We supply drives to machine builders, who bolt them into their own handling and packaging machines. Customers are asking for a larger industrial servo motor for level axes. Please design one.

1. Volume: 600 a year.
2. Output: 48 N m continuously at 1,500 rpm (7.5 kW) and 96 N m peak, from a 400 V three-phase drive that gives 30 A at most. No holding brake. It must turn smoothly at low speed, with torque ripple at no current under 1% of rated torque.
3. Shaft load: 3,600 N across the middle of the shaft end and 700 N along it, either way. Bearing life at least 15,000 hours at that load and rated speed.
4. Machine interface: IEC flange FF215 (four 14.5 mm holes on a 215 mm circle, pilot 180 mm across and 4 mm high). Shaft end 38 × 80 mm, key 10 × 8 mm, M12 centre thread.
5. Some customers also support the motor from below: shaft height 100 mm, M10 fixings 150 mm apart across. Spacing along the motor is free.
6. Room: 540 mm behind the flange face, 240 mm wide, 270 mm high from the soles. Mass up to 65 kg, with hoist points.
7. Surroundings: 40 °C, continuous duty, dust and water jets. Windings and position sensing protected to IP65.
8. Position is kept over many turns without power. Winding temperature is reported to the drive.
9. Drive cable: one 8-pole M23 connector for power and signals.
10. A 230 V single-phase supply is available if needed, through an M16 × 1.5 entry. Any auxiliary that wears must be replaceable without opening the sealed space.
11. Cost: 1,500 dollars a motor, including assembly and tooling spread over three years.

**Design reasoning**

**What the brief demands**

1. **Load cases.** Two cases size the motor: 48 N m for ever at 40 °C, and 3,600 N across the shaft end with 96 N m on top. The first sets the iron, copper and cooling; the second sets the shaft and front bearing.

**Getting 48 N m out of 65 kg**

2. **Rotor directly on the output shaft.** A smaller motor with a reducer would weigh less, but it adds backlash, a wearing gear and a second housing. Direct drive leaves two bearings and a seal.

3. **Forced air.** The rotor is 108.6 mm across in a 110 mm stator bore, with 180 mm of iron. The shear stress in the gap is 48 / (2π × 0.055² × 0.18) = 14 kPa. I allow about 9 kPa without moving air. That needs 280 mm of iron, and the wound stator and rotor, about 34 kg, would grow by some 16 kg. The motor, at an estimated 55 kg, would then break the 65 kg limit.

4. **Fan behind the motor, on its axis.** On top, the fan and guard are 67 mm deep. They would stand on a frame 199 mm above the soles and reach 266 mm, leaving 4 mm under the limit for a duct. Behind, the motor ends 484 mm from the flange. The fan blows forward, so the encoder sits in the coolest air.

5. **Windings.** There are 36 slots, eight poles and 108 turns a phase. Magnet flux of about 4.2 mWb a pole gives 3.6 N m per ampere: 13.3 A rated and 27 A at peak, against the drive's 30 A. The voltage induced between lines at 1,500 rpm is about 330 V; the windings' drop under load comes on top.

6. **Smooth turning.** With 36 slots and eight poles, cogging repeats every 5°. Four rotor packs stepped by 5 / 4 = 1.25° cancel its main part. Each sheet has four key notches, so one stamping serves all four steps.

**Moving the heat without letting air in**

7. **Sealed tube, air outside it.** Four corner channels run between the frame's tube and two steel shrouds, with four fins in each. Shields, O-rings and a shaft seal close the winding space.

8. **Heat balance.** A phase has about 57 m of 2.65 mm² copper, or 0.51 Ω hot, so at 14 A, a little above the rated current, copper loss is 3 × 14² × 0.51 = 300 W; iron adds an estimated 115 W. The fan is rated at 340 m³/h in free air, but the channels total about 4,500 mm² and would need more than 20 m/s to pass that. I count on a quarter, 85 m³/h, which warms by about 16 K. Fins and tube offer about 0.23 m². At 35 W/m²K the frame runs some 50 K above its air. Class H wire leaves margin, but only a temperature-rise test can settle this.

9. **Extruded 6063-T6 frame.** Once bored, the section is about 9,400 mm² and 280 mm long, or 7 kg. In iron it would weigh 19 kg and bring the motor to 67 kg. An extrusion die is cheap, and the profile brings fins and screw rails with it.

10. **Stator grip.** The 0.08 mm interference lets the stator drop into a mildly heated frame. It vanishes at about 60 to 70 °C. Four dog-point screws in notches then carry the torque: 96 / 0.086 / 4 = 280 N each. Two more stop the stack at the front; a shoulder stops it at the rear.

**Carrying 3,600 N on the shaft end**

11. **Bearings.** The load acts 66.5 mm ahead of the front bearing, and the bearings are 308 mm apart. The front one carries 3,600 × 374.5 / 308 = 4,380 N, or 4,440 N with rotor weight. A 6309, rated about 53 kN, lasts (53 / 4.44)³ × 10⁶ / (1,500 × 60) = 19,000 h. The 700 N thrust and the rear spring's 300 N together are 0.225 of the radial load, just low enough not to shorten that. It is the fixed bearing, held by a circlip and a screwed retainer, and takes thrust both ways. A 6207 floats at the rear against a wave spring.

12. **Steel seats in aluminium shields.** A 100 mm aluminium seat opens 0.07 mm more than the bearing over 60 K. Shrunk-in C45 rings keep the fit. The front ring's own grip in the shield lasts for 0.09 / (108 × 11e-6) = 76 K of warming, to about 96 °C, so the temperature test must cover the shield too. The frame's front end may reach 40 + 16 + 50 = 106 °C, so the ring needs more than 86 × 108 × 11e-6 = 0.10 mm of interference; the shield's stress and the ring's bore must be worked out again for it.

13. **C45 shaft.** Bending at the 38 mm shoulder is 3,600 × 40 / 5,387 = 27 MPa; at the 42.5 mm circlip groove it is 26 MPa. The 96 N m adds 96,000 / 10,774 = 9 MPa of shear. Three times both for sharp corners makes √(81² + 3 × 27²) = 94 MPa, under the 200 MPa or so that C45 endures in rotating bending. The load bows the shaft about 0.02 mm at the rotor, against a 0.7 mm gap.

**Cost at 600 a year**

14. **Sand-cast A356 shields and cowl.** Assuming 50,000 dollars a die, three die-casting dies would add 83 dollars to each of 1,800 motors, and the cored air passages would still be difficult. Sand cores make them directly.

15. **Stamped sheets.** The motor holds 720 laminations, or 432,000 a year. That pays for two progressive dies. M400-50A at 0.5 mm keeps eddy loss low at 100 Hz.

**Made pieces**

- Front shield, rear shield, fan cowl: sand cast, turned, milled, drilled; all but the front shield powder coated.
- Frame: extruded, sawn, bored, tapped; painted black.
- Shaft: turned, keyways milled, seats ground. Seat rings: turned.
- Laminations: stamped.
- Retainer, balance plates, box lid: laser cut; the plates are then bored.
- Shrouds: laser cut, bent, powder coated.
- Encoder cover: spun. Box gasket: die cut.

**Bought parts and leads**

- Bearings, seal, O-rings, magnets, wire, multi-turn encoder, Pt1000 sensor, M23 elbow, fan and guard, terminal block, lifting eyes.
- Three phase leads and earth drop from the connector through a sealed pocket in the rear shield. The encoder pair turns off through a 9 mm passage.
- The fan lead enters its own terminal box through a grommet.

**Order of assembly**

1. Wind and impregnate the stator, lower it into the warm frame, set the six lock screws.
2. Fit the rear shield with seat ring and spring; four M8.
3. Build the rotor on the shaft between its plates, balance it, slip on the retainer, then add the bearings.
4. Fit the front shield to the rotor. The retainer screws pass just outside the rotor.
5. Guide the rotor in with a tool, since the magnets pull before the spigot engages; eight M8.
6. Fit seal, encoder, connector, encoder cover, cowl, fan, shrouds and eyes.

For service, the box lid gives access to the fan's wires, and four guard screws release the fan. The sealed space stays shut.

**Check against the brief**

| Need | Verdict |
|---|---|
| 600 a year | met by the chosen processes |
| 48 N m continuous | to be tested for temperature |
| 96 N m within 30 A | 27 A calculated; saturation and hot magnets, which lose about 0.1% of their flux per kelvin, may use up the 3 A left, so both must be worked out, then tested, as must voltage at full speed |
| Ripple under 1% | to be tested |
| Shaft loads, 15,000 h | met for fatigue, about 19,000 h; the front seat's grip falls short by the sum above; grease life and the tighter seat to be tested hot |
| Flange, shaft end, feet | met as drawn: four 14.5 mm holes on 215 mm, pilot 180 × 4 mm; end 38 × 80 mm, key 10 × 8 mm, M12; soles 100 mm below the axis, M10 fixings 150 mm apart |
| 540 × 240 × 270 mm | met: 484 × 216 × 240 mm |
| 65 kg, hoist points | mass met by estimate, 55 kg; two M8 eyes, whose rating for a slanting pull must be settled first |
| 40 °C, IP65 | to be tested; threadlocker alone seals the six lock screws; the shaft seal's NBR lip lasts only to about 100 °C and the front end may reach 106 °C, so the lip must be FKM; the fan's own protection against jets is not yet specified; wet, it can give a shock at 230 V, so one sealed against dust and jets must be chosen, which may cost more |
| Position, winding temperature | met by encoder and sensor |
| M23, M16 entry | met: one 8-pole M23, one M16 × 1.5 thread |
| Replaceable auxiliary | met |
| 1,500 dollars | not costed; parts, assembly and tooling must be added up before release; sand casting, extrusion and stamping serve it |

**Trade-offs I accept**

- The M16 entry has only three turns of thread in a 4.5 mm wall.
- The fan supply is wired on site.
- Many housing edges are drawn sharp and must be broken by hand.

**Open points, not yet in the model below**

- Jet-proof fan, and a larger earth lead in the fan box, where the lug is for 1.5 to 2.5 mm² wire and the lead drawn to it is too thin: both hold up release, since they guard against shock.
- Tighter front seat ring: holds up release until it has kept its grip hot.
- FKM lip in the shaft seal: must be in place before the IP65 test.
- Tighter stator fit, or a stack bonded into the frame: the light fit loses contact when hot, which hinders heat flow as well as grip, and reversals can then knock the stack through 0.4 mm of play at the lock screws. Holds up release.
- Cover or burn warning: the frame's top is bare between the shrouds and may reach 106 °C.

design.py (build123d, millimetres) builds the pieces and their assembly, and ends with product, the parts list, where each made piece names the folder of its shop programs. Its other words: bodies: what moves as one, the first standing still; joins: how the copies of a body hold; joints: a tree, each at 0 in the pose drawn; cables: drawn only; order: each copy with the way it comes from, and how far; show: about six seconds of the product at work; stands: false if it is held, hung or bolted down; mounted: what a wall, door or bench holds; in_place: wound, tied or threaded where it sits; yearly: how many are made in a year; spec: the ratings, loads, sizes and flows of such a product; drives: what moves each axis; tools: tool points with their payload. Part 1 of 2:

FILE: design.py
"""Fan-cooled permanent-magnet servo motor, 215 mm frame: 48 N m at 1500 rpm, 400 V, no brake.

Motor coordinates: Z along the shaft toward the load, 0 at the flange face; Y up; X to the right, facing the flange.
"""
import functools
import math

from build123d import *


SHAFT_HEIGHT = 100
LEAD_IN = 0.5
DRAFT = 1
CAST_R = 3
PITCH = {3: 0.5, 4: 0.7, 5: 0.8, 6: 1, 8: 1.25, 10: 1.5, 12: 1.75}
CLEARANCE = {3: 3.4, 4: 4.5, 5: 5.5, 6: 6.6, 8: 9}

# Flange: IEC 60072 FF215
BOLT_CIRCLE, BOLT_HOLE = 215, 14.5
FLANGE, FLANGE_R, EAR_T = 181, 17, 16
PILOT_D, PILOT_BORE, PILOT_H = 180, 165, 4

# Front shield
FRONT_L = 67
NECK_R, NECK_FROM, RING_Z = 93, 52, -58
PAD_HALF, GROOVE_FLOOR, GROOVE_FROM, GROOVE_TO, EAR_FROM = 33, 82.5, 38.5, 54, 57
LUG_Z, LUG_OUT, SPOT_D, SPOT_DEPTH = -56, 98.5, 14, 1.6
HUB_D, HUB_Z, RIB_W, RIB_Z = 126, 3, 7, -3
RECESS_Z = -27
WEB_Z, INNER_HUB_R, ROOM_R, ROOM_MOUTH_R = -36, 68, 80, 82
SHOULDER_BORE = 88
FRONT_EYE_X, FRONT_EYE_Y, FRONT_EYE_Z, EYE_BOSS_D = -24.5, 103, -60, 14
FRONT_EYE_TURN, REAR_EYE_TURN = 58, -42

# Feet
FOOT_IN, FOOT_OUT, FOOT_L, FOOT_T, LEG_W = 54, 87, 33, 8, 8
FOOT_HOLE_X, FOOT_HOLE_IN, FOOT_HOLE_D = 75, 19, 11
REAR_FOOT_THREAD, REAR_FOOT_T = 10, 16

# Joints between shields and frame
TIE, TIE_OUT, TIE_ACROSS, TIE_L, TIE_DEPTH = 8, 90.5, 42, 25, 19
REGISTER_D, REGISTER_PLAY, SPIGOT_L = 176, 0.07, 9
CORD, GLAND_D, GLAND_W, GLAND_FROM = 2, 172.8, 2.7, 3  # groove for an O-ring 172 x 2
RAMP_H, RAMP_L = 0.7, 2  # 20 degree lead-in for the O-ring
DOWEL_D, DOWEL_L, DOWEL_X, DOWEL_DEPTH, DOWEL_HOLE = 4, 10, 93.5, 5, 4.3

# Frame
FRAME_L, TUBE_R = 280, 99
RAIL_FROM, SIDE_RAIL_TO, TOP_RAIL_TO, SIDE_RAIL_OUT = 33, 50, 52, 101
FIN_T, FINS = 3.5, {-18.8: 108, -6.3: 120, 6.3: 130, 18.8: 119}  # offset from the diagonal: reach along it
FRAME_BORE = 172
REAR_Z = -FRONT_L - FRAME_L

# Shrouds
WIDTH, HEIGHT, CORNER_R, SHROUD_T = 206, 189, 8, 2
SHROUD_Z, SHROUD_L, SHROUD_RETURN = -74, 272.5, 50
SHROUD_SCREW, SHROUD_SCREW_L, SHROUD_SCREW_Z, SHROUD_TAP, WASHER_T = 6, 16, (-122, -296), 14, 1.6

# Rear shield, from its joint face
SQUARE_L, REAR_L, TOP_PAD_HALF = 45, 57, 55
NOTCH_Z, NOTCH_FROM, NOTCH_TO, NOTCH_FLOOR, NOTCH_FLAT = -10, 26, 59.5, 82.5, 11
BACK, BACK_R, WALL = 176, 60, 5
DISC_T, REAR_HUB_R, WINDOW_FROM = 8, 48, 55
CHAMBER_R, CHAMBER_Z, COVER_Z, REAR_SHAFT_HOLE = 30, -10, -27, 25
POCKET_W, POCKET_FROM, POCKET_TO, POCKET_Z = 24, 55, 79, -30
PASSAGE_D, PASSAGE_Z = 9, -18
CONNECTOR_Z, CONNECTOR_HOLE, CONNECTOR_PITCH = -21, 20, 22
CONNECTOR_GLAND_D, CONNECTOR_GLAND_DEPTH, CONNECTOR_CORD = 24, 1.2, 1.5
REAR_EYE_X, REAR_EYE_Z, EYE, EYE_L = 51, -8, 8, 13
EARTH_X, EARTH_Z, EARTH_TAP = 50, -27, 10
BOND_AT, BOND_TURN, BOND_BOSS_D, BOND_BOSS_L = (-52, 40), 45, 12, 16  # inner earth screw
LUG_T, SERRATED_T = 0.8, 0.5

# Encoder cover
COVER_T, COVER_D, COVER_MOUTH_R, COVER_H, COVER_SLOPE, COVER_BEND = 1.5, 96, 29, 24, 30, 3
COVER_PCD, COVER_GLAND_D, COVER_GLAND_W, COVER_GLAND_DEPTH = 84, 70, 2.5, 1.55

# Fan cowl and its terminal box, from the cowl's seat
COWL_Z = REAR_Z - REAR_L
COWL_L, COWL_D, COWL_RIB_PCD, COWL_RIB_D = 75, 152, 162, 9
COWL_BORE, COWL_PILOT_D, COWL_PILOT_FIT, COWL_PILOT_L = 140, 148, 147.8, 3
COWL_PCD, COWL_TURN, COWL_EAR_D, COWL_EAR_T, COWL_SCREW = 168, 20, 13, 6, 6
BOX, BOX_X, BOX_Z, BOX_BOTTOM, BOX_TOP, BOX_R = 62, 45, -37, 60, 88, 3
BOX_WALL, LID_SIZE, LID_T, GASKET_T, LID_PITCH, LID_POST_D = 4.5, 61, 2, 1, 49, 10
ENTRY, ENTRY_PITCH, ENTRY_Y, ENTRY_Z = 16, 1.5, 75, -45  # M16 x 1.5 cable entry
GROMMET_X, GROMMET_Y, GROMMET_Z, GROMMET_HOLE, GROMMET_HEAD, GROMMET_BOSS_D, FAN_LEAD_D = 33, 73, -57, 9, 1.5, 18, 5
TERMINAL_X, TERMINAL_Z, TERMINAL_POLES = 52, -27, (-6, 6, 14)
BOX_EARTH_Z, BOX_EARTH_TURN, FLOOR_BOSS_D = -56, -25, 10

# Fan: 230 V external-rotor unit on a wire guard
FAN_D, FAN_CAN_D, FAN_CAN_L, FAN_FOOT_D, FAN_FOOT_L, FAN_PCD, BLADES = 136, 64, 42, 56, 22, 42, 5
GUARD_T, GUARD_RINGS = 3, (37, 45, 53, 61, 69)
GUARD_Z = COWL_Z - COWL_L

# Shaft: end to IEC 60072, key to DIN 6885, centre hole to DIN 332
END_D, END_L, END_THREAD, END_THREAD_L, END_SINK_D = 38, 80, 12, 28, 16
KEY_W, KEY_H, KEY_DEPTH, KEY_FROM, KEY_L, KEY_TURN = 10, 8, 5, 9, 70, 190
ROTOR_KEY_W, ROTOR_KEY_H, ROTOR_KEY_DEPTH = 8, 7, 4
KEY_PRESS = 0.03  # keyways P9
SEAT_D, COLLAR_D, COLLAR_L, REAR_STEP_D, STUB_D, REAR_SINK_D = 55, 62, 8, 44, 20, 6
CLIP_D, CLIP_T, CLIP_GROOVE_W = 42.5, 1.75, 1.85  # DIN 471 for a 45 shaft
ROTOR_CLIP_D, ROTOR_CLIP_T, ROTOR_CLIP_GROOVE_W, ROTOR_CLIP_LAND = 52, 2, 2.15, 7  # DIN 471 for a 55 shaft

# Bearings and seal: bore, outside, width
FRONT_BEARING, FRONT_BEARING_Z = (45, 100, 25), -14  # 6309
REAR_BEARING, SPRING_H = (35, 72, 17), 4  # 6207
JOURNAL_PRESS = 0.015  # m5
SEAT_WALL, SEAT_PRESS = 4, 0.09
# Shrinking closes the rings' bores by 0.04 and 0.03; the rear bearing keeps 0.02 to slide as the shaft warms
FRONT_SEAT_BORE, REAR_SEAT_BORE = FRONT_BEARING[1] + 0.04, REAR_BEARING[1] + 0.05
SEAL_D, SEAL_W = 100, 10
RETAINER_D, RETAINER_T, RETAINER_PCD = 134, 4, 121
RETAINER_Z = FRONT_BEARING_Z - FRONT_BEARING[2]
NIP = 0.15  # the front bearing stands this far out of its seat, so that the retainer clamps it
HUB_BACK_Z = RETAINER_Z + NIP
REAR_HUB_L = SPRING_H + REAR_BEARING[2]

# Stator: 36 slots, double-layer winding of 9 turns a coil
STACK_Z, STACK_L = -117, 180
SHEET_STEEL, SHEET_T = "electrical steel M400-50A", 0.5  # EN 10106 strip for stator and rotor
STATOR_D, STATOR_BORE = 175, 110
STATOR_PRESS = 0.08
# That fit is gone at 70 C: four dog-point screws in two notches carry the torque, and two more stop the stack's front
LOCK, LOCK_L, DOG_D, DOG_L, LOCK_PLAY, LOCK_TURN, STOP_TURN = 6, 12, 4, 3, 0.4, 5, -10
SLOTS, TOOTH_W, SLOT_MOUTH, TIP_R, SLOT_FROM, SLOT_TO, SLOT_R = 36, 5.2, 3, 56, 57, 76, 1
LINER_T, LINER_OUT, WEDGE_T, WEDGE_W = 0.25, 3, 1, 4.2
COIL_SPAN, COIL_STRAIGHT, COIL_SLANT, COIL_NOSE, LAYER_R = 4, 5, 22, 6, 67.5
SENSOR, SENSOR_R, SENSOR_TURN, STAR_TURN = (12, 4, 2.5), 66, 80, 40
SHEETS = round(STACK_L / SHEET_T)
HEAD_Z = STACK_Z - STACK_L - COIL_STRAIGHT - COIL_SLANT - COIL_NOSE

# Rotor: 8 poles, four packs stepped against cogging
AIR_GAP, POLES, PACKS, SKEW, ROTOR_PRESS = 0.7, 8, 4, 1.25, 0.06
MAGNET_W, MAGNET_T, MAGNET_R, GLUE_GAP, MAGNET_PLAY, BARRIER_W = 28, 4.5, 48.2, 0.05, 0.2, 17.3
VENT_D, VENT_PCD, PLATE_D, PLATE_T, BALANCE_HOLE = 8, 74, 106, 5, 6
ROTOR_D, ROTOR_BORE = STATOR_BORE - 2 * AIR_GAP, SEAT_D - ROTOR_PRESS
PACK_L = STACK_L / PACKS
PACK_STEP = 360 / PACKS + SKEW  # each pack sits on the key with the next of its four notches

# Encoder
ENCODER_D, ENCODER_L, ENCODER_HUB_D, ENCODER_PIN_D, ENCODER_PIN_L, TETHER_PITCH, TETHER_T = 36, 27, 16, 10, 10, 48, 0.5
ENCODER_HUB_L, SOCKET_Y, SOCKET_Z, SOCKET_H, PLUG_W, PLUG_T = 20, 21, 1.5, 5, 9, 4
ENCODER_PLAY = 0.02
ENCODER_Z = REAR_Z + CHAMBER_Z

# Connector: M23 quick-lock elbow
BASE, BASE_T, SWIVEL_H, SHELL_D, SHELL_L = 28, 6, 11, 23, 21
ELBOW_D, ELBOW_W, ELBOW_H, ELBOW_L, ELBOW_BACK = 26, 20, 26, 19, 12

# Depths of the tapped holes
RETAINER_TAP, EYE_TAP, COVER_TAP, CONNECTOR_TAP, BOND_TAP, COWL_TAP = 14, 15.5, 10, 8, 9, 16
TETHER_TAP, GUARD_TAP, LID_TAP, ENCODER_TAP, FAN_TAP, TERMINAL_TAP = 10, 10, 8, 12, 8, 7

LOW, HIGH = (Align.CENTER, Align.CENTER, Align.MIN), (Align.CENTER, Align.CENTER, Align.MAX)
SIDES = (1, -1)


def polar(radius, angle):
    return radius * math.cos(math.radians(angle)), radius * math.sin(math.radians(angle))


def circle_of(pcd, count, first=0):
    return [polar(pcd / 2, first + 360 * k / count) for k in range(count)]


def turned(points, angle):
    """Outline points turned about the origin; a corner's radius stays with it."""
    c, s = polar(1, angle)
    return [(x * c - y * s, x * s + y * c, *rest) for x, y, *rest in points]


def four(x, y):
    return [(x, y), (-x, y), (-x, -y), (x, -y)]


SIDE_TIES = four(TIE_OUT, TIE_ACROSS)
TIES = SIDE_TIES + four(TIE_ACROSS, TIE_OUT)
FLANGE_HOLES = circle_of(BOLT_CIRCLE, 4, 45)
RETAINER_HOLES = circle_of(RETAINER_PCD, 4, 45)
COVER_HOLES = circle_of(COVER_PCD, 4, 45)
COWL_HOLES = circle_of(COWL_PCD, 4, COWL_TURN)
GUARD_HOLES = circle_of(COWL_RIB_PCD, 4)
FAN_HOLES = circle_of(FAN_PCD, 4, 45)
TETHER_HOLES = circle_of(TETHER_PITCH, 2)
CONNECTOR_HOLES = [(x, CONNECTOR_Z + z) for x, z in four(CONNECTOR_PITCH / 2, CONNECTOR_PITCH / 2)]
LID_HOLES = [(BOX_X + x, BOX_Z + z) for x, z in four(LID_PITCH / 2, LID_PITCH / 2)]


def rounded(points):
    """A flat shape through points; a third number rounds that corner."""
    with BuildSketch(mode=Mode.PRIVATE) as shape:
        Polygon(*[p[:2] for p in points], align=None)
        for p in points:
            if len(p) == 3:
                fillet(shape.vertices().sort_by_distance((p[0], p[1], 0))[0], p[2])
    return shape.sketch


def ring(points):
    """A body of revolution about Z through (radius, z) points."""
    profile = Plane.XZ * rounded(points)
    with BuildPart(mode=Mode.PRIVATE) as body:
        revolve(profile, axis=Axis.Z)
    return body.part


def tube(bore, outside, z0, z1, edge=0.0):
    """A plain ring between two heights, with its four edges chamfered."""
    a, b = bore / 2, outside / 2
    if not edge:
        return ring([(a, z0), (b, z0), (b, z1), (a, z1)])
    return ring([(a + edge, z0), (b - edge, z0), (b, z0 + edge), (b, z1 - edge), (b - edge, z1), (a + edge, z1), (a, z1 - edge), (a, z0 + edge)])


def holes(places, way, d, depth):
    """Flat-bottomed holes that start at each place and run along the way."""
    return [Solid.make_cylinder(d / 2, depth, Plane(origin=p, z_dir=way)) for p in places]


def tap_drill(d):
    return round(d - PITCH[d] + 0.01, 1)


def drill_depth(d, depth):
    return depth + 3 * PITCH[d]


def tapped(places, way, d, depth):
    """Blind threads, with the tap drill's hole running on below them."""
    return holes(places, way, d, depth) + holes(places, way, tap_drill(d), drill_depth(d, depth))


def level(points, z):
    return [(x, y, z) for x, y in points]


def upright(points, y):
    return [(x, y, z) for x, z in points]


def top_plane(y):
    """A plane that looks up; its sketch coordinates are X and -Z."""
    return Plane(origin=(0, y, 0), x_dir=(1, 0, 0), z_dir=(0, 1, 0))


def spigot_profile(face, way):
    """The outside of a shield's spigot, from the joint face to its tip, with the O-ring's groove."""
    r, g = (REGISTER_D - REGISTER_PLAY) / 2, GLAND_D / 2
    steps = [(r, 0), (r, GLAND_FROM), (g, GLAND_FROM), (g, GLAND_FROM + GLAND_W), (r, GLAND_FROM + GLAND_W), (r, SPIGOT_L - LEAD_IN), (r - LEAD_IN, SPIGOT_L)]
    return [(radius, face + way * z) for radius, z in steps]


# ---------------------------------------------------------------- housing

@functools.cache
def front_shield_body():
    """The front shield without its bores and holes."""
    half, joint = FLANGE / 2, -FRONT_L
    corner_relief = ring([(NECK_R, -EAR_T, CAST_R), (FLANGE, -EAR_T), (FLANGE, RING_Z), (NECK_R, RING_Z, CAST_R)])
    with BuildPart() as reliefs:
        with BuildSketch():
            with Locations(*four(NECK_FROM + half / 2, NECK_FROM + half / 2)):
                Rectangle(half, half)
        extrude(amount=joint)
        add(corner_relief, mode=Mode.INTERSECT)
    with BuildPart() as pockets:
        with BuildSketch(Plane.XY.offset(RIB_Z)) as between_ribs:
            Circle(PILOT_BORE / 2)
            Circle(HUB_D / 2, mode=Mode.SUBTRACT)
            with PolarLocations(0, 2, 45, 180):
                Rectangle(FLANGE, RIB_W, mode=Mode.SUBTRACT)
            fillet(between_ribs.vertices(), 2 * CAST_R - 2)
        extrude(amount=RECESS_Z - RIB_Z, taper=2 * DRAFT)
        fillet(pockets.edges().group_by(Axis.Z)[0], CAST_R - 0.5)
    with BuildPart() as shield:
        # Flange and neck, with a groove for the head of each tie screw
        with BuildSketch() as outline:
            RectangleRounded(FLANGE, FLANGE, FLANGE_R)
            for side in SIDES:
                groove = [(half, PAD_HALF), (half, EAR_FROM), (GROOVE_FLOOR, GROOVE_TO), (GROOVE_FLOOR, GROOVE_FROM)]
                with PolarLocations(0, 4):
                    Polygon(*[(x, side * y) for x, y in groove][::side], align=None, mode=Mode.SUBTRACT)
            fillet([v for v in outline.vertices() if min(abs(v.X), abs(v.Y)) < EAR_FROM + 1], 2)
        extrude(amount=RING_Z)
        add(reliefs.part, mode=Mode.SUBTRACT)
        # Joint ring, spigot and lugs
        add(ring([(0, RING_Z), (TUBE_R, RING_Z, CAST_R), (TUBE_R, joint), *spigot_profile(joint, -1), (0, joint - SPIGOT_L)]))
        with BuildSketch(Plane.XY.offset(LUG_Z)):
            with PolarLocations(0, 4):
                with Locations(*[(LUG_OUT - 12, side * TIE_ACROSS) for side in SIDES]):
                    RectangleRounded(24, 2 * (TIE_ACROSS - RAIL_FROM), CAST_R)
        extrude(amount=joint - LUG_Z)
        # Feet on their legs
        with BuildSketch(Plane.XY.offset(joint)) as feet:
            sole, top = -SHAFT_HEIGHT, FOOT_T - SHAFT_HEIGHT
            Polygon((FOOT_IN, sole), (FOOT_OUT, sole), (FOOT_OUT, top), (FOOT_IN + LEG_W, top), (FOOT_IN + LEG_W, -62), (FOOT_IN, -62), align=None)
            fillet(feet.vertices().sort_by_distance((FOOT_IN + LEG_W, top, 0))[0], CAST_R)
            mirror(about=Plane.YZ)
        extrude(amount=FOOT_L)
        # Boss of the lifting eye
        with BuildSketch(top_plane(FRONT_EYE_Y)):
            with Locations((FRONT_EYE_X, -FRONT_EYE_Z)):
                RectangleRounded(EYE_BOSS_D + 3, EYE_BOSS_D, 5)
        extrude(amount=GROOVE_FLOOR - FRONT_EYE_Y)
        # Pilot, hub and the ribbed recess between them
        add(ring([(0, 0), (PILOT_D / 2, 0), (PILOT_D / 2, PILOT_H - LEAD_IN), (PILOT_D / 2 - LEAD_IN, PILOT_H), (PILOT_BORE / 2, PILOT_H), (PILOT_BORE / 2, HUB_Z), (0, HUB_Z)]))
        add(tube(HUB_D, PILOT_BORE, RIB_Z, PILOT_H), mode=Mode.SUBTRACT)
        add(pockets.part, mode=Mode.SUBTRACT)
        # Room for the winding head
        add(ring([(0, HUB_BACK_Z), (INNER_HUB_R, HUB_BACK_Z), (INNER_HUB_R + 2, WEB_Z, CAST_R), (ROOM_R, WEB_Z, 2 * CAST_R), (ROOM_MOUTH_R, joint - SPIGOT_L), (0, joint - SPIGOT_L)]), mode=Mode.SUBTRACT)
    return shield.part


def front_bore_profile():
    """Seal bore, bearing shoulder and seat, from the hub's face inward."""
    seal, web, seat = SEAL_D / 2, SHOULDER_BORE / 2, FRONT_BEARING[1] / 2 + SEAT_WALL
    return [(seal + LEAD_IN, HUB_Z), (seal, HUB_Z - LEAD_IN), (seal, HUB_Z - SEAL_W), (web, HUB_Z - SEAL_W),
            (web, FRONT_BEARING_Z), (seat, FRONT_BEARING_Z), (seat, HUB_BACK_Z + LEAD_IN), (seat + LEAD_IN, HUB_BACK_Z)]


FRONT_FOOT_HOLES = [(side * FOOT_HOLE_X, FOOT_HOLE_IN - FRONT_L) for side in SIDES]
REAR_FOOT_HOLES = [(side * FOOT_HOLE_X, -FOOT_HOLE_IN) for side in SIDES]


def make_front_shield():
    with BuildPart() as shield:
        add(front_shield_body())
        add(ring([(0, HUB_Z), *front_bore_profile(), (0, HUB_BACK_Z)]), mode=Mode.SUBTRACT)
        add(holes(level(FLANGE_HOLES, 0), (0, 0, -1), BOLT_HOLE, EAR_T + 1), mode=Mode.SUBTRACT)
        add(holes(level(TIES, LUG_Z), (0, 0, -1), SPOT_D, SPOT_DEPTH), mode=Mode.SUBTRACT)
        add(holes(level(TIES, LUG_Z), (0, 0, -1), CLEARANCE[TIE], FRONT_L + LUG_Z), mode=Mode.SUBTRACT)
        add(holes(upright(FRONT_FOOT_HOLES, -SHAFT_HEIGHT), (0, 1, 0), FOOT_HOLE_D, FOOT_T + 1), mode=Mode.SUBTRACT)
        add(tapped([(FRONT_EYE_X, FRONT_EYE_Y, FRONT_EYE_Z)], (0, -1, 0), EYE, EYE_TAP), mode=Mode.SUBTRACT)
        add(tapped(level(RETAINER_HOLES, HUB_BACK_Z), (0, 0, 1), 5, RETAINER_TAP), mode=Mode.SUBTRACT)
        add(holes([(DOWEL_X, 0, -FRONT_L)], (0, 0, 1), DOWEL_HOLE, DOWEL_DEPTH + 0.5), mode=Mode.SUBTRACT)
    return shield.part


@functools.cache
def frame_section():
    """The extruded section: a tube with eight screw rails and four fins at each corner."""
    with BuildSketch() as section:
        Circle(TUBE_R)
        for side in SIDES:
            with Locations((0, side * (RAIL_FROM + SIDE_RAIL_TO) / 2)):
                RectangleRounded(2 * SIDE_RAIL_OUT, SIDE_RAIL_TO - RAIL_FROM, 2)
            with Locations((side * (RAIL_FROM + TOP_RAIL_TO) / 2, 0)):
                RectangleRounded(TOP_RAIL_TO - RAIL_FROM, 2 * TUBE_R, 2)
            for across, reach in FINS.items():
                for end in SIDES:
                    with Locations(Rot(0, 0, side * 45) * Pos(end * reach / 2, -side * end * across)):
                        SlotOverall(reach, FIN_T)
        fillet([v for v in section.vertices() if abs(math.hypot(v.X, v.Y) - TUBE_R) < 1e-3 and min(abs(v.X), abs(v.Y)) > 1], 1)
        Circle(FRAME_BORE / 2, mode=Mode.SUBTRACT)
    return section.sketch


SEAT_FROM, SEAT_TO = STACK_Z + FRONT_L, STACK_Z - STACK_L + FRONT_L
SHROUD_HOLES = [(side * TIE_ACROSS, z + FRONT_L) for z in SHROUD_SCREW_Z for side in SIDES]
LOCKS = [*[(LOCK_TURN + half, SEAT_FROM - STACK_L * share) for half in (0, 180) for share in (0.25, 0.75)],
         *[(STOP_TURN + half, SEAT_FROM + DOG_D / 2) for half in (0, 180)]]


def make_frame():
    register, seat, end = REGISTER_D / 2, STATOR_D / 2, -FRAME_L
    with BuildPart() as frame:
        extrude(frame_section(), amount=end)
        # Stator seat with its shoulder, and a register at each end
        add(ring([(0, 0), (register + RAMP_H, 0), (register, -RAMP_L), (register, SEAT_FROM + 2), (seat, SEAT_FROM + 2), (seat, SEAT_TO), (0, SEAT_TO)]), mode=Mode.SUBTRACT)
        add(ring([(0, end), (register + RAMP_H, end), (register, end + RAMP_L), (register, end + SPIGOT_L + 1), (0, end + SPIGOT_L + 1)]), mode=Mode.SUBTRACT)
        add(tapped(level(TIES, 0), (0, 0, -1), TIE, TIE_DEPTH), mode=Mode.SUBTRACT)
        add(tapped(level(SIDE_TIES, end), (0, 0, 1), TIE, TIE_DEPTH), mode=Mode.SUBTRACT)
        add(holes([(DOWEL_X, 0, 0)], (0, 0, -1), DOWEL_D, DOWEL_DEPTH) + holes([(DOWEL_X, 0, end)], (0, 0, 1), DOWEL_D, DOWEL_DEPTH), mode=Mode.SUBTRACT)
        for side in SIDES:
            add(tapped([(side * SIDE_RAIL_OUT, y, z) for y, z in SHROUD_HOLES], (-side, 0, 0), SHROUD_SCREW, SHROUD_TAP), mode=Mode.SUBTRACT)
        # Threads of the stator's lock screws, under the shrouds
        for turn, z in LOCKS:
            add(holes([(*polar(TUBE_R + 1, turn), z)], (*polar(-1, turn), 0), LOCK, TUBE_R - seat + 2), mode=Mode.SUBTRACT)
    return frame.part


def notch_sketch(grown=0.0):
    """The four V-shaped notches in which the rear tie screws sit."""
    out = WIDTH / 2
    with BuildSketch(mode=Mode.PRIVATE) as notches:
        Polygon((NOTCH_FLOOR, TIE_ACROSS + NOTCH_FLAT / 2), (NOTCH_FLOOR, TIE_ACROSS - NOTCH_FLAT / 2), (out, NOTCH_FROM), (out + 6, NOTCH_FROM),
                (out + 6, NOTCH_TO), (out, NOTCH_TO), align=None)
        fillet(notches.vertices().group_by(Axis.X)[0], 2 * CAST_R)
        if grown:
            offset(amount=grown)
        mirror(about=Plane.XZ)
        mirror(about=Plane.YZ)
    return notches.sketch


def drafted_pad(x0, x1, length, corner=2):
    """A pad's plan, from the joint face back, as sketched on a plane that looks up."""
    lean = length * math.tan(math.radians(DRAFT))
    return rounded([(x0, 0), (x1, 0), (x1 - lean, length, corner), (x0 + lean, length, corner)])


def cable_pocket():
    """The room under the connector, open toward the winding."""
    with BuildPart() as pocket:
        with BuildSketch():
            with Locations((0, (POCKET_FROM + POCKET_TO) / 2)):
                RectangleRounded(POCKET_W, POCKET_TO - POCKET_FROM, WALL)
        extrude(amount=POCKET_Z, taper=2 * DRAFT)
    return pocket.part


@functools.cache
def rear_shield_solid():
    """The rear shield's outside, before the plenum is cored out."""
    notches = notch_sketch()
    pads = [(TUBE_R, -12, drafted_pad(-TOP_PAD_HALF, TOP_PAD_HALF, SQUARE_L)),  # connector
            (TUBE_R, -12, drafted_pad(REAR_EYE_X + REAR_EYE_Z - 1, REAR_EYE_X - REAR_EYE_Z + 1, -2 * REAR_EYE_Z + 1, 7)),  # lifting eye
            *[(-SHAFT_HEIGHT, FOOT_T, drafted_pad(*sorted((side * FOOT_IN, side * FOOT_OUT)), FOOT_L)) for side in SIDES]]
    with BuildPart() as shield:
        with BuildSketch():
            RectangleRounded(WIDTH, HEIGHT, CORNER_R)
        extrude(amount=-SQUARE_L, taper=DRAFT)
        add(shield.faces().sort_by(Axis.Z)[0])
        with BuildSketch(Plane.XY.offset(-REAR_L)):
            RectangleRounded(BACK, BACK, BACK_R)
        loft()
        for y, height, plan in pads:
            extrude(top_plane(y) * plan, amount=height, dir=(0, 1, 0))
        # The flange that closes the frame's underside
        with BuildSketch():
            with Locations((0, 10 - TUBE_R)):
                Rectangle(2 * FOOT_IN + 4, 20)
        extrude(amount=-DISC_T, taper=2 * DRAFT)
        with BuildSketch(Plane.XY.offset(NOTCH_Z)):
            add(notches)
        extrude(amount=-REAR_L, taper=-DRAFT, mode=Mode.SUBTRACT)
        # Spigot, bearing hub and cable pocket
        add(ring([(ROOM_MOUTH_R - 1, 0), *spigot_profile(0, 1), (ROOM_MOUTH_R, SPIGOT_L)]))
        add(ring([(0, -1), (REAR_HUB_R + 5, -1), (REAR_HUB_R + 5, 0), (REAR_HUB_R + 1, 0, CAST_R), (REAR_HUB_R, REAR_HUB_L), (0, REAR_HUB_L)]))
        add(cable_pocket(), mode=Mode.SUBTRACT)
    return shield.part


@functools.cache
def plenum():
    """The air's way through the rear shield, from the fan's opening to the four corner windows."""
    w, h, notch_walls = WIDTH - 2 * WALL - 1, HEIGHT - 2 * WALL - 1, notch_sketch(WALL + 0.5)
    with BuildPart() as air:
        for z, a, b, r in ((0, w, h, WALL), (2 - SQUARE_L, w, h, WALL), (WALL + 1 - REAR_L, BACK - 14, BACK - 14, BACK_R)):
            with BuildSketch(Plane.XY.offset(z)):
                RectangleRounded(a, b, r)
        loft(ruled=True)
        add(holes([(0, 0, -SQUARE_L)], (0, 0, -1), COWL_BORE, REAR_L - SQUARE_L))
        extrude(notch_walls, amount=-REAR_L, dir=(0, 0, 1), mode=Mode.SUBTRACT)
        # The end wall of the winding space, and the encoder's chamber on it
        with BuildSketch():
            Circle(TUBE_R)
            Rectangle(2 * WINDOW_FROM, HEIGHT)
            Rectangle(WIDTH, 2 * NOTCH_TO)
        extrude(amount=-DISC_T, mode=Mode.SUBTRACT)
        add(ring([(0, -DISC_T + 1), (REAR_HUB_R + 10, -DISC_T + 1), (REAR_HUB_R + 10, -DISC_T), (REAR_HUB_R + 1, -DISC_T, 2 * CAST_R), (REAR_HUB_R, COVER_Z), (0, COVER_Z)]), mode=Mode.SUBTRACT)
        # Wall round the cable pocket, and its bridge to the chamber
        with BuildSketch():
            with Locations((0, (POCKET_FROM - WALL + TUBE_R) / 2)):
                RectangleRounded(POCKET_W + 2 * WALL + 2, TUBE_R - POCKET_FROM + WALL, WALL)
        extrude(amount=POCKET_Z - WALL - 1, mode=Mode.SUBTRACT)
        with BuildSketch():
            with Locations((0, REAR_HUB_R)):
                Rectangle(POCKET_W, 20)
        extrude(amount=COVER_Z + 1, mode=Mode.SUBTRACT)
        # Bosses for the eye, the inner earth screw, the feet and the cowl
        add(holes([(REAR_EYE_X, TUBE_R, REAR_EYE_Z)], (0, -1, 0), -2 * REAR_EYE_Z - 1, EYE_TAP + 9), mode=Mode.SUBTRACT)
        add(holes(level([BOND_AT], 0), (0, 0, -1), BOND_BOSS_D, BOND_BOSS_L), mode=Mode.SUBTRACT)
        add(holes(upright(REAR_FOOT_HOLES, -SHAFT_HEIGHT), (0, 1, 0), 2 * REAR_FOOT_THREAD, REAR_FOOT_T), mode=Mode.SUBTRACT)
        with BuildSketch(Plane.XY.offset(-REAR_L)):
            with PolarLocations(COWL_PCD / 2 + 7, 4, COWL_TURN):
                SlotOverall(28, 14)
        extrude(amount=REAR_L - SQUARE_L + 4, mode=Mode.SUBTRACT)
    return air.part


REAR_SEAT_R = REAR_BEARING[1] / 2 + SEAT_WALL


def make_rear_shield():
    seat, down = REAR_SEAT_R, (0, -1, 0)
    with BuildPart() as shield:
        add(rear_shield_solid())
        add(plenum(), mode=Mode.SUBTRACT)
        # Bearing seat, shaft hole, encoder chamber and the cowl's register
        add(ring([(0, REAR_HUB_L), (seat + LEAD_IN, REAR_HUB_L), (seat, REAR_HUB_L - LEAD_IN), (seat, 0), (REAR_SHAFT_HOLE / 2, 0), (REAR_SHAFT_HOLE / 2, CHAMBER_Z),
                  (CHAMBER_R, CHAMBER_Z), (CHAMBER_R, COVER_Z), (0, COVER_Z)]), mode=Mode.SUBTRACT)
        add(holes([(0, 0, -REAR_L)], (0, 0, 1), COWL_PILOT_D, COWL_PILOT_L + 0.5), mode=Mode.SUBTRACT)
        add(tube(COVER_GLAND_D - COVER_GLAND_W, COVER_GLAND_D + COVER_GLAND_W, COVER_Z, COVER_Z + COVER_GLAND_DEPTH), mode=Mode.SUBTRACT)
        add(holes(level(SIDE_TIES, 0), (0, 0, -1), CLEARANCE[TIE], -NOTCH_Z) + holes(level(SIDE_TIES, NOTCH_Z), (0, 0, 1), SPOT_D, SPOT_DEPTH), mode=Mode.SUBTRACT)
        add(holes([(DOWEL_X, 0, 0)], (0, 0, -1), DOWEL_HOLE, DOWEL_DEPTH + 0.5), mode=Mode.SUBTRACT)
        add(tapped(level([BOND_AT], 0), (0, 0, -1), 4, BOND_TAP), mode=Mode.SUBTRACT)
        add(tapped(level(COVER_HOLES, COVER_Z), (0, 0, 1), 4, COVER_TAP), mode=Mode.SUBTRACT)
        add(holes(level(TETHER_HOLES, CHAMBER_Z), (0, 0, 1), 3, TETHER_TAP), mode=Mode.SUBTRACT)
        add(holes(level(COWL_HOLES, -REAR_L), (0, 0, 1), COWL_SCREW, COWL_TAP), mode=Mode.SUBTRACT)
        # Connector seat, cable passage, eye, earth screw and feet
        add(holes([(0, TUBE_R, CONNECTOR_Z)], down, CONNECTOR_HOLE, TUBE_R - POCKET_TO + 4), mode=Mode.SUBTRACT)
        add(holes([(0, TUBE_R, CONNECTOR_Z)], down, CONNECTOR_GLAND_D, CONNECTOR_GLAND_DEPTH), mode=Mode.SUBTRACT)
        add(holes([(0, POCKET_TO, PASSAGE_Z)], down, PASSAGE_D, POCKET_TO - CHAMBER_R + 2), mode=Mode.SUBTRACT)
        add(tapped(upright(CONNECTOR_HOLES, TUBE_R), down, 3, CONNECTOR_TAP), mode=Mode.SUBTRACT)
        add(tapped([(REAR_EYE_X, TUBE_R, REAR_EYE_Z)], down, EYE, EYE_TAP), mode=Mode.SUBTRACT)
        add(holes([(EARTH_X, TUBE_R, EARTH_Z)], down, 4, EARTH_TAP + 1), mode=Mode.SUBTRACT)
        add(holes(upright(REAR_FOOT_HOLES, -SHAFT_HEIGHT), (0, 1, 0), REAR_FOOT_THREAD, REAR_FOOT_T), mode=Mode.SUBTRACT)
    return shield.part


def make_shroud():
    """A channel along Z, from its front edge; the web's inside lies at x = 0."""
    with BuildPart() as shroud:
        with BuildSketch():
            with Locations((SHROUD_T - WIDTH / 2, 0)):
                RectangleRounded(WIDTH, HEIGHT, CORNER_R)
                RectangleRounded(WIDTH - 2 * SHROUD_T, HEIGHT - 2 * SHROUD_T, CORNER_R - SHROUD_T, mode=Mode.SUBTRACT)
            with Locations((SHROUD_T - SHROUD_RETURN / 2, 0)):
                Rectangle(SHROUD_RETURN, HEIGHT, mode=Mode.INTERSECT)
        extrude(amount=-SHROUD_L)
        add(holes([(0, y, z - FRONT_L - SHROUD_Z) for y, z in SHROUD_HOLES], (1, 0, 0), CLEARANCE[SHROUD_SCREW], SHROUD_T), mode=Mode.SUBTRACT)
    return shroud.part


COWL_SWELL = COWL_L * math.tan(math.radians(DRAFT))
BOX_FLOOR = BOX_BOTTOM + BOX_WALL


def cowl_cone():
    return ring([(0, 0), (COWL_D / 2 + COWL_SWELL, 0), (COWL_D / 2, -COWL_L), (0, -COWL_L)])


def box_mouth():
    """The terminal box's opening, with a screw post in each corner."""
    wall, post = BOX / 2 - BOX_WALL, (LID_PITCH - LID_POST_D) / 2
    return [p for k in range(4) for p in turned([(wall, post, 2), (post, post, 4), (post, wall, 2)], 90 * k)]


@functools.cache
def cowl_body():
    """The fan cowl without its holes."""
    mouth, cone = rounded(box_mouth()), cowl_cone()
    with BuildPart() as room:
        with BuildSketch(top_plane(BOX_TOP)):
            with Locations((BOX_X, -BOX_Z)):
                add(mouth)
        extrude(amount=BOX_FLOOR - BOX_TOP)
        add(cone, mode=Mode.SUBTRACT)
        add(holes([(GROMMET_X, BOX_FLOOR, GROMMET_Z)], (0, 1, 0), GROMMET_BOSS_D, GROMMET_Y - BOX_FLOOR), mode=Mode.SUBTRACT)
    with BuildPart() as cowl:
        with BuildSketch(Plane.XY.offset(-COWL_L)) as outline:
            Circle(COWL_D / 2)
            with PolarLocations(0, 2, 0, 180):
                SlotCenterToCenter(COWL_RIB_PCD, COWL_RIB_D)
            fillet([v for v in outline.vertices() if abs(math.hypot(v.X, v.Y) - COWL_D / 2) < 1e-3], CAST_R)
        extrude(amount=COWL_L, taper=-DRAFT)
        with BuildSketch():
            with PolarLocations(0, 2, COWL_TURN, 180):
                SlotCenterToCenter(COWL_PCD, COWL_EAR_D)
        extrude(amount=-COWL_EAR_T)
        with BuildSketch(top_plane(BOX_TOP)):
            with Locations((BOX_X, -BOX_Z)):
                RectangleRounded(BOX, BOX, BOX_R)
        extrude(amount=BOX_BOTTOM - BOX_TOP)
        add(room.part, mode=Mode.SUBTRACT)
        # Bosses under the floor keep its two threads blind
        add(holes(upright([(TERMINAL_X, TERMINAL_Z), (TERMINAL_X, BOX_EARTH_Z)], BOX_BOTTOM), (0, -1, 0), FLOOR_BOSS_D, FLOOR_BOSS_D + 1))
        pilot = COWL_PILOT_FIT / 2
        add(ring([(0, 0), (pilot, 0), (pilot, COWL_PILOT_L - LEAD_IN), (pilot - LEAD_IN, COWL_PILOT_L), (0, COWL_PILOT_L)]))
        add(ring([(0, COWL_PILOT_L), (COWL_BORE / 2 + COWL_SWELL, COWL_PILOT_L), (COWL_BORE / 2, -COWL_L), (0, -COWL_L)]), mode=Mode.SUBTRACT)
    return cowl.part


def make_fan_cowl():
    with BuildPart() as cowl:
        add(cowl_body())
        add(holes(level(COWL_HOLES, 0), (0, 0, -1), CLEARANCE[COWL_SCREW], COWL_EAR_T), mode=Mode.SUBTRACT)
        add(tapped(level(GUARD_HOLES, -COWL_L), (0, 0, 1), 4, GUARD_TAP), mode=Mode.SUBTRACT)
        add(tapped(upright(LID_HOLES, BOX_TOP), (0, -1, 0), 3, LID_TAP), mode=Mode.SUBTRACT)
        add(holes([(BOX_X + BOX / 2, ENTRY_Y, ENTRY_Z)], (-1, 0, 0), ENTRY, BOX_WALL + 1), mode=Mode.SUBTRACT)
        add(holes([(GROMMET_X, BOX_TOP, GROMMET_Z)], (0, -1, 0), GROMMET_HOLE, BOX_TOP - 55), mode=Mode.SUBTRACT)
        add(tapped([(TERMINAL_X, BOX_FLOOR, TERMINAL_Z)], (0, -1, 0), 3, TERMINAL_TAP), mode=Mode.SUBTRACT)
        add(tapped([(TERMINAL_X, BOX_FLOOR, BOX_EARTH_Z)], (0, -1, 0), 4, BOND_TAP), mode=Mode.SUBTRACT)
    return cowl.part


def lid_outline():
    with BuildSketch(mode=Mode.PRIVATE) as outline:
        RectangleRounded(LID_SIZE, LID_SIZE, BOX_R)
        with GridLocations(LID_PITCH, LID_PITCH, 2, 2):
            Circle(CLEARANCE[3] / 2, mode=Mode.SUBTRACT)
    return outline.sketch


def make_box_lid():
    outline = lid_outline()
    with BuildPart() as lid:
        extrude(outline, amount=LID_T)
    return lid.part


def make_box_gasket():
    outline, mouth = lid_outline(), rounded(box_mouth())
    with BuildPart() as gasket:
        extrude(outline, amount=GASKET_T)
        extrude(mouth, amount=GASKET_T, mode=Mode.SUBTRACT)
    return gasket.part


def cover_line(out):
    """The encoder cover's section, at a distance outside its inner face."""
    half = math.tan(math.radians((90 - COVER_SLOPE) / 2))
    top_r = COVER_MOUTH_R - COVER_H * math.tan(math.radians(COVER_SLOPE))
    return [(0, COVER_H + out), (top_r + out * half, COVER_H + out, COVER_BEND + out), (COVER_MOUTH_R + out * half, out, COVER_BEND + COVER_T - out), (COVER_D / 2 - 1, out)]


def make_encoder_cover():
    with BuildPart() as cover:
        add(ring(cover_line(0) + cover_line(COVER_T)[::-1]))
        add(holes(level(COVER_HOLES, 0), (0, 0, 1), CLEARANCE[4], COVER_T), mode=Mode.SUBTRACT)
    return cover.part


def make_front_seat_ring():
    with BuildPart() as seat:
        add(tube(FRONT_SEAT_BORE, FRONT_BEARING[1] + 2 * SEAT_WALL + SEAT_PRESS, 0, FRONT_BEARING[2] - NIP, LEAD_IN))
    return seat.part


def make_rear_seat_ring():
    with BuildPart() as seat:
        add(tube(REAR_SEAT_BORE, 2 * REAR_SEAT_R + SEAT_PRESS, 0, REAR_HUB_L, LEAD_IN))
    return seat.part


def make_bearing_retainer():
    with BuildPart() as retainer:
        with BuildSketch():
            Circle(RETAINER_D / 2)
            Circle(SHOULDER_BORE / 2, mode=Mode.SUBTRACT)
            with Locations(*RETAINER_HOLES):
                Circle(CLEARANCE[5] / 2, mode=Mode.SUBTRACT)
        extrude(amount=RETAINER_T)
    return retainer.part


# ---------------------------------------------------------------- stator

def slot_half(radius, inset=0.0):
    """Half the slot's width at a radius, between parallel teeth."""
    angle = math.pi / SLOTS
    return radius * math.tan(angle) - (TOOTH_W / 2 + inset) / math.cos(angle)


def slot_band(start, end, inset):
    return [(start, -slot_half(start, inset)), (end, -slot_half(end, inset)), (end, slot_half(end, inset)), (start, slot_half(start, inset))]


def slot_outline():
    """One slot along +X, its mouth running out into the bore."""
    body, inside = slot_band(SLOT_FROM, SLOT_TO, 0), STATOR_BORE / 2 - 1
    return [(inside, -SLOT_MOUTH / 2), (TIP_R, -SLOT_MOUTH / 2), body[0], (*body[1], SLOT_R), (*body[2], SLOT_R), body[3], (TIP_R, SLOT_MOUTH / 2), (inside, SLOT_MOUTH / 2)]


def lock_notch():
    """A notch behind a tooth, for the lock screws' points."""
    floor, rim, half = STATOR_D / 2 - DOG_L - LOCK_PLAY / 2, STATOR_D / 2 + 1, (DOG_D + LOCK_PLAY) / 2
    return turned([(floor, -half, 0.3), (rim, -half), (rim, half), (floor, half, 0.3)], LOCK_TURN)


def make_stator_lamination():
    slot, notch = rounded(slot_outline()), rounded(lock_notch())
    with BuildPart() as lamination:
        with BuildSketch():
            Circle((STATOR_D + STATOR_PRESS) / 2)
            Circle(STATOR_BORE / 2, mode=Mode.SUBTRACT)
            with PolarLocations(0, SLOTS):
                add(slot, mode=Mode.SUBTRACT)
            with PolarLocations(0, 2):
                add(notch, mode=Mode.SUBTRACT)
        extrude(amount=SHEET_T)
    return lamination.part


def lined(start, end, inset):
    """The slot's section inside a lining of that thickness."""
    a, b, c, d = slot_band(start, end, inset)
    return rounded([a, (*b, SLOT_R - inset), (*c, SLOT_R - inset), d])


def make_slot_liner():
    outside, inside = lined(SLOT_FROM, SLOT_TO, 0), lined(SLOT_FROM - 1, SLOT_TO - LINER_T, LINER_T)
    with BuildPart() as liner:
        extrude(outside, amount=STACK_L / 2 + LINER_OUT, both=True)
        extrude(inside, amount=STACK_L, both=True, mode=Mode.SUBTRACT)
    return liner.part


def make_slot_wedge():
    with BuildPart() as wedge:
        with Locations((SLOT_FROM + WEDGE_T / 2, 0, 0)):
            Box(WEDGE_T, WEDGE_W, STACK_L + 2 * LINER_OUT)
    return wedge.part


def make_coil():
    """A diamond coil: one side at the mouth of a slot, the other at the bottom of the fourth slot on."""
    turn, straight = COIL_SPAN * 180 / SLOTS, STACK_L / 2 + COIL_STRAIGHT
    inner, outer, nose_z = SLOT_FROM + WEDGE_T + LINER_T + 0.1, SLOT_TO - LINER_T, straight + COIL_SLANT
    layers = {-1: lined(inner, LAYER_R - LINER_T, LINER_T), 1: lined(LAYER_R, outer, LINER_T)}
    nose = lined(inner, outer, LINER_T)
    with BuildPart() as coil:
        for way, side in layers.items():
            for z, angle in ((-nose_z, 0), (-straight - COIL_SLANT / 2, turn / 2), (-straight, turn), (straight, turn), (straight + COIL_SLANT / 2, turn / 2), (nose_z, 0)):
                with BuildSketch(Plane.XY.offset(z)):
                    add(side, rotation=way * angle)
            loft(ruled=True)
        for end in SIDES:
            with BuildSketch(Plane.XY.offset(end * nose_z)):
                add(nose)
            extrude(amount=end * COIL_NOSE)
    return coil.part


def make_temperature_sensor():
    with BuildPart() as sensor:
        Box(*SENSOR, align=HIGH)
        fillet(sensor.edges().filter_by(Axis.Z), 1)
    return sensor.part


# ---------------------------------------------------------------- rotor

PLATE_Z = STACK_Z + PLATE_T
ROTOR_END_Z = STACK_Z - STACK_L - PLATE_T
SHAFT_REAR = ENCODER_Z - ENCODER_PIN_L
SHAFT_STEPS = [  # diameter and the station at which it ends, from the tip back
    (END_D, 0), (FRONT_BEARING[0] + JOURNAL_PRESS, RETAINER_Z), (SEAT_D, PLATE_Z + COLLAR_L), (COLLAR_D, PLATE_Z), (SEAT_D, ROTOR_END_Z - ROTOR_CLIP_LAND),
    (REAR_STEP_D, REAR_Z + REAR_HUB_L), (REAR_BEARING[0] + JOURNAL_PRESS, REAR_Z + SPRING_H - 1), (STUB_D, ENCODER_Z), (ENCODER_PIN_D - ENCODER_PLAY, SHAFT_REAR)]


def shaft_profile(stock=(0,) * len(SHAFT_STEPS)):
    """The shaft's outline from the tip back, with any stock on its steps; each outside edge has a lead-in."""
    points, start = [], END_L
    sizes = [0, *[d for d, _ in SHAFT_STEPS], 0]
    for k, (d, end) in enumerate(SHAFT_STEPS):
        r, lead_in = d / 2 + stock[k], LEAD_IN + stock[k]
        points += [(r - lead_in, start), (r, start - lead_in)] if sizes[k] < d else [(r, start)]
        points += [(r, end + lead_in), (r - lead_in, end)] if sizes[k + 2] < d else [(r, end)]
        start = end
    return points


def make_shaft():
    with BuildPart() as shaft:
        add(ring([(0, END_L), *shaft_profile(), (0, SHAFT_REAR)]))
        add(tube(CLIP_D, COLLAR_D, FRONT_BEARING_Z, FRONT_BEARING_Z + CLIP_GROOVE_W), mode=Mode.SUBTRACT)
        add(tube(ROTOR_CLIP_D, COLLAR_D, ROTOR_END_Z - ROTOR_CLIP_GROOVE_W, ROTOR_END_Z), mode=Mode.SUBTRACT)
        add(tapped([(0, 0, END_L)], (0, 0, -1), END_THREAD, END_THREAD_L), mode=Mode.SUBTRACT)
        add(tapped([(0, 0, SHAFT_REAR)], (0, 0, 1), 4, ENCODER_TAP), mode=Mode.SUBTRACT)
        for z, d, inward in ((END_L, END_SINK_D, -1), (SHAFT_REAR, REAR_SINK_D, 1)):
            add(ring([(0, z), (d / 2, z), (0, z + inward * d / 2 * math.sqrt(3))]), mode=Mode.SUBTRACT)
        # Keyway along +X, open at the tip
        with BuildSketch(Plane.YZ.offset(END_D / 2 - KEY_DEPTH)):
            with Locations((0, KEY_FROM + END_L / 2)):
                SlotOverall(END_L, KEY_W - KEY_PRESS, rotation=90)
        extrude(amount=KEY_H, mode=Mode.SUBTRACT)
        # Keyway under the rotor's packs
        with BuildSketch(Plane.YZ.offset(SEAT_D / 2 - ROTOR_KEY_DEPTH)):
            with Locations((0, STACK_Z - STACK_L / 2)):
                SlotCenterToCenter(STACK_L, ROTOR_KEY_W - KEY_PRESS, rotation=90)
        extrude(amount=ROTOR_KEY_H, mode=Mode.SUBTRACT)
    return shaft.part


def make_key():
    with BuildPart() as key:
        with BuildSketch(Plane.YZ):
            with Locations((0, KEY_L / 2)):
                SlotOverall(KEY_L, KEY_W, rotation=90)
            with Locations((0, KEY_L * 3 / 4)):
                Rectangle(KEY_W, KEY_L / 2)
        extrude(amount=KEY_H)
        chamfer(key.edges().group_by(Axis.X)[-1], LEAD_IN)
    return key.part


def make_rotor_key():
    with BuildPart() as key:
        Box(ROTOR_KEY_H, ROTOR_KEY_W, STACK_L, align=(Align.MIN, Align.CENTER, Align.CENTER))
        chamfer(key.edges().filter_by(Axis.Z), LEAD_IN)
    return key.part


def key_notches(play=0.15):
    """One notch for each pack, so that the key sets the packs' steps."""
    inside, top, half = SEAT_D / 2 - 2, SEAT_D / 2 - ROTOR_KEY_DEPTH + ROTOR_KEY_H + 2 * play, (ROTOR_KEY_W + play) / 2
    return [turned([(inside, -half), (top, -half, 0.4), (top, half, 0.4), (inside, half)], -PACK_STEP * pack) for pack in range(PACKS)]


def pocket_outline():
    """A magnet's pocket along +X, with a flux barrier at each end under a 1 mm bridge."""
    outer = MAGNET_R + MAGNET_T / 2 + GLUE_GAP
    inner, half = outer - MAGNET_T - MAGNET_PLAY, (MAGNET_W + MAGNET_PLAY) / 2
    side = [(inner, half), (inner + 1, half), (inner + 1, BARRIER_W, 0.5), (outer, BARRIER_W, 0.5)]
    return side + [(p[0], -p[1], *p[2:]) for p in side[::-1]]


VENT_HOLES = circle_of(VENT_PCD, POLES, 180 / POLES)


def make_rotor_lamination():
    pocket, notches = rounded(pocket_outline()[::-1]), [rounded(notch) for notch in key_notches()]
    with BuildPart() as lamination:
        with BuildSketch():
            Circle(ROTOR_D / 2)
            Circle(ROTOR_BORE / 2, mode=Mode.SUBTRACT)
            with PolarLocations(0, POLES):
                add(pocket, mode=Mode.SUBTRACT)
            with Locations(*VENT_HOLES):
                Circle(VENT_D / 2, mode=Mode.SUBTRACT)
            add(notches, mode=Mode.SUBTRACT)
        extrude(amount=SHEET_T)
    return lamination.part


def make_magnet():
    with BuildPart() as magnet:
        Box(MAGNET_T, MAGNET_W, PACK_L - 2 * GLUE_GAP)
    return magnet.part


def make_balance_plate():
    with BuildPart() as plate:
        with BuildSketch():
            Circle(PLATE_D / 2)
            Circle(ROTOR_BORE / 2, mode=Mode.SUBTRACT)
            with Locations(*VENT_HOLES):
                Circle(BALANCE_HOLE / 2, mode=Mode.SUBTRACT)
        extrude(amount=PLATE_T)
        chamfer(plate.edges().group_by(Axis.Z)[-1].sort_by(SortBy.RADIUS)[-2], LEAD_IN)
    return plate.part


# ---------------------------------------------------------------- bought parts

def race_radii(bore, outside):
    """Where the inner ring ends and the outer ring begins."""
    return bore / 2 + 0.16 * (outside - bore), outside / 2 - 0.16 * (outside - bore)


def ball_track(bore, outside):
    """The radius of the balls' path, and of a ball."""
    return (bore + outside) / 4, 0.15 * (outside - bore)

def make_bearing_outer(bore, outside, width):
    """The outer ring with its two seals."""
    path, ball = ball_track(bore, outside)
    a, b = race_radii(bore, outside)
    r, c, lip = outside / 2, 2 * LEAD_IN, a + 0.05
    with BuildPart() as outer:
        add(ring([(b, 0), (r - c, 0), (r, c), (r, width - c), (r - c, width), (b, width), (b, width - 0.6), (lip, width - 0.6), (lip, width - 2), (b, width - 2),
                  (b, 2), (lip, 2), (lip, 0.6), (b, 0.6)]))
        with Locations((0, 0, width / 2)):
            Torus(path, ball + 0.04, mode=Mode.SUBTRACT)
    return outer.part


def make_bearing_inner(bore, outside, width, balls=8):
    path, ball = ball_track(bore, outside)
    with BuildPart() as inner:
        add(tube(bore, 2 * race_radii(bore, outside)[0], 0, width, LEAD_IN))
        with Locations((0, 0, width / 2)):
            Torus(path, ball - 0.4, mode=Mode.SUBTRACT)
            with PolarLocations(path, balls, 180 / balls):
                Sphere(ball)
    return inner.part


def make_circlip(groove, thickness):
    with BuildPart() as clip:
        with BuildSketch():
            with Locations((-1, 0)):
                Circle(groove / 2 + 3.7)
            with Locations((groove / 2 + 2.7, 0)):
                RectangleRounded(8, 16, 2.5)
                with GridLocations(1, 9, 1, 2):
                    Circle(1.25, mode=Mode.SUBTRACT)
                Rectangle(12, 3, mode=Mode.SUBTRACT)
            Circle(groove / 2, mode=Mode.SUBTRACT)
        extrude(amount=thickness)
    return clip.part


def make_wave_spring(outside=71, bore=63, t=0.6, waves=4, pressed=0.2):
    """As fitted; its crests stand into the bearing's outer ring."""
    rise = SPRING_H + pressed - t

    def edge(d):
        return Edge.make_spline([(*polar(d / 2, a), rise * (1 + math.cos(math.radians(waves * a))) / 2) for a in range(0, 360, 15)], periodic=True)

    with BuildPart() as spring:
        add(Solid.extrude(Face.make_surface_from_curves(edge(bore), edge(outside)), (0, 0, t)))
    return spring.part


def make_seal_case():
    with BuildPart() as case:
        r = SEAL_D / 2
        add(ring([(r, SEAL_W), (r - 1.2, SEAL_W), (r - 1.2, 3, 1), (r - 4, 3), (r - 4, 2), (26, 2), (26, 0.8), (r - 5, 0.8), (r - 5, 0), (r, 0, 1.2)]))
    return case.part


def make_seal_lip():
    r = FRONT_BEARING[0] / 2
    with BuildPart() as lip:
        add(ring([(26, 0.8), (26, 2), (29.5, 2), (29, 5.5, 1), (26, 5.5), (25.5, 7, 0.5), (23.5, 7), (r, 5), (r, 4.5), (24.5, 2.5), (24.5, 0.8)]))
    return lip.part


def make_o_ring(bore, cord):
    with BuildPart() as o_ring:
        Torus((bore + cord) / 2, cord / 2)
    return o_ring.part


def make_encoder_body():
    with BuildPart() as encoder:
        add(tube(ENCODER_HUB_D + 0.2, ENCODER_D, 4, ENCODER_L, 0.4))
        # Spring tether
        with BuildSketch(Plane.XZ):
            x = ENCODER_D / 2 + 1.5
            Polygon((x - 3, 4), (x, 4), (x, 0), (TETHER_PITCH / 2 + 4, 0), (TETHER_PITCH / 2 + 4, TETHER_T), (x + TETHER_T, TETHER_T), (x + TETHER_T, 4 + TETHER_T), (x - 3, 4 + TETHER_T), align=None)
            mirror(about=Plane.YZ)
        extrude(amount=4, both=True)
        add(holes(level(TETHER_HOLES, 0), (0, 0, 1), CLEARANCE[3], TETHER_T), mode=Mode.SUBTRACT)
    return encoder.part


def plug_section(press=0.0):
    """The encoder plug's section; a cut corner keys it."""
    x, y = (PLUG_W + press) / 2, (PLUG_T + press) / 2
    return Pos(0, SOCKET_Y) * rounded([(-x, -y), (x, -y), (x, y), (1 - x, y), (-x, y - 1)])


def make_encoder_socket():
    section = plug_section()
    with BuildPart() as socket:
        with BuildSketch(Plane.XY.offset(SOCKET_Z)):
            with Locations((0, SOCKET_Y - 1)):
                Rectangle(PLUG_W + 3, PLUG_T + 4)
            Circle(ENCODER_D / 2, mode=Mode.SUBTRACT)
        extrude(amount=SOCKET_H)
        extrude(Pos(0, 0, SOCKET_Z + 1) * section, amount=SOCKET_H, mode=Mode.SUBTRACT)
    return socket.part


def make_encoder_plug():
    section = plug_section(0.04)
    with BuildPart() as plug:
        extrude(Pos(0, 0, SOCKET_Z + 1) * section, amount=2 * SOCKET_H)
    return plug.part


def make_encoder_hub():
    with BuildPart() as hub:
        add(ring([(ENCODER_PIN_D / 2, 0), (ENCODER_HUB_D / 2, 0), (ENCODER_HUB_D / 2, ENCODER_HUB_L), (CLEARANCE[4] / 2, ENCODER_HUB_L),
                  (CLEARANCE[4] / 2, ENCODER_PIN_L + 0.5), (ENCODER_PIN_D / 2, ENCODER_PIN_L + 0.5)]))
    return hub.part


def make_connector_base():
    with BuildPart() as base:
        with BuildSketch():
            RectangleRounded(BASE, BASE, 3)
            with GridLocations(CONNECTOR_PITCH, CONNECTOR_PITCH, 2, 2):
                Circle(CLEARANCE[3] / 2, mode=Mode.SUBTRACT)
        extrude(amount=BASE_T)
        add(ring([(0, -4), (CONNECTOR_HOLE / 2 - 0.1, -4), (CONNECTOR_HOLE / 2 - 0.1, 0), (ELBOW_BACK + 0.3, 0), (ELBOW_BACK + 0.3, SWIVEL_H), (0, SWIVEL_H)]))
        add(holes([(0, 0, -4)], (0, 0, 1), CONNECTOR_HOLE - 3, SWIVEL_H + 4) + holes([(0, 0, BASE_T)], (0, 0, 1), CONNECTOR_HOLE, SWIVEL_H), mode=Mode.SUBTRACT)
    return base.part


def make_connector_elbow():
    with BuildPart() as elbow:
        with BuildSketch(Plane.XY.offset(-ELBOW_BACK)):
            with Locations((0, ELBOW_H + 1)):
                RectangleRounded(ELBOW_W, ELBOW_D + 1, ELBOW_W / 2 - 1)
        with BuildSketch(Plane.XY.offset(ELBOW_L)):
            with Locations((0, ELBOW_H)):
                RectangleRounded(ELBOW_D, ELBOW_D, ELBOW_D / 2 - 0.5)
        loft()
        fillet(elbow.edges().group_by(Axis.Z)[0], 2.5)
        add(holes([(0, BASE_T, 0)], (0, 1, 0), CONNECTOR_HOLE, SWIVEL_H) + holes([(0, SWIVEL_H, 0)], (0, 1, 0), 2 * ELBOW_BACK - 1, ELBOW_H - SWIVEL_H - 2))
        add(holes([(0, 0, 0)], (0, 1, 0), CONNECTOR_HOLE - 3, ELBOW_H + 7) + holes([(0, ELBOW_H, 0)], (0, 0, 1), CONNECTOR_HOLE - 2, ELBOW_L), mode=Mode.SUBTRACT)
    return elbow.part


def make_connector_shell():
    r = SHELL_D / 2
    with BuildPart() as shell:
        add(ring([(r - 1, 0), (r + 1.5, 0), (r + 1.5, 4, 0.6), (r + 0.3, 4), (r + 0.3, 7), (r, 7), (r, SHELL_L, 0.4), (r - 1, SHELL_L)]))
    return shell.part


def make_connector_insert():
    r = SHELL_D / 2 - 1
    with BuildPart() as insert:
        add(ring([(0, 0), (r, 0), (r, SHELL_L), (r - 1, SHELL_L), (r - 1, SHELL_L - 4), (0, SHELL_L - 4)]))
        add(holes(level(circle_of(13, 8, 22.5), 0), (0, 0, 1), 2, SHELL_L), mode=Mode.SUBTRACT)
    return insert.part


def make_connector_pin():
    with BuildPart() as pin:
        Cylinder(1, SHELL_L - 0.5, align=LOW)
        fillet(pin.edges().sort_by(Axis.Z)[-1], 0.6)
    return pin.part
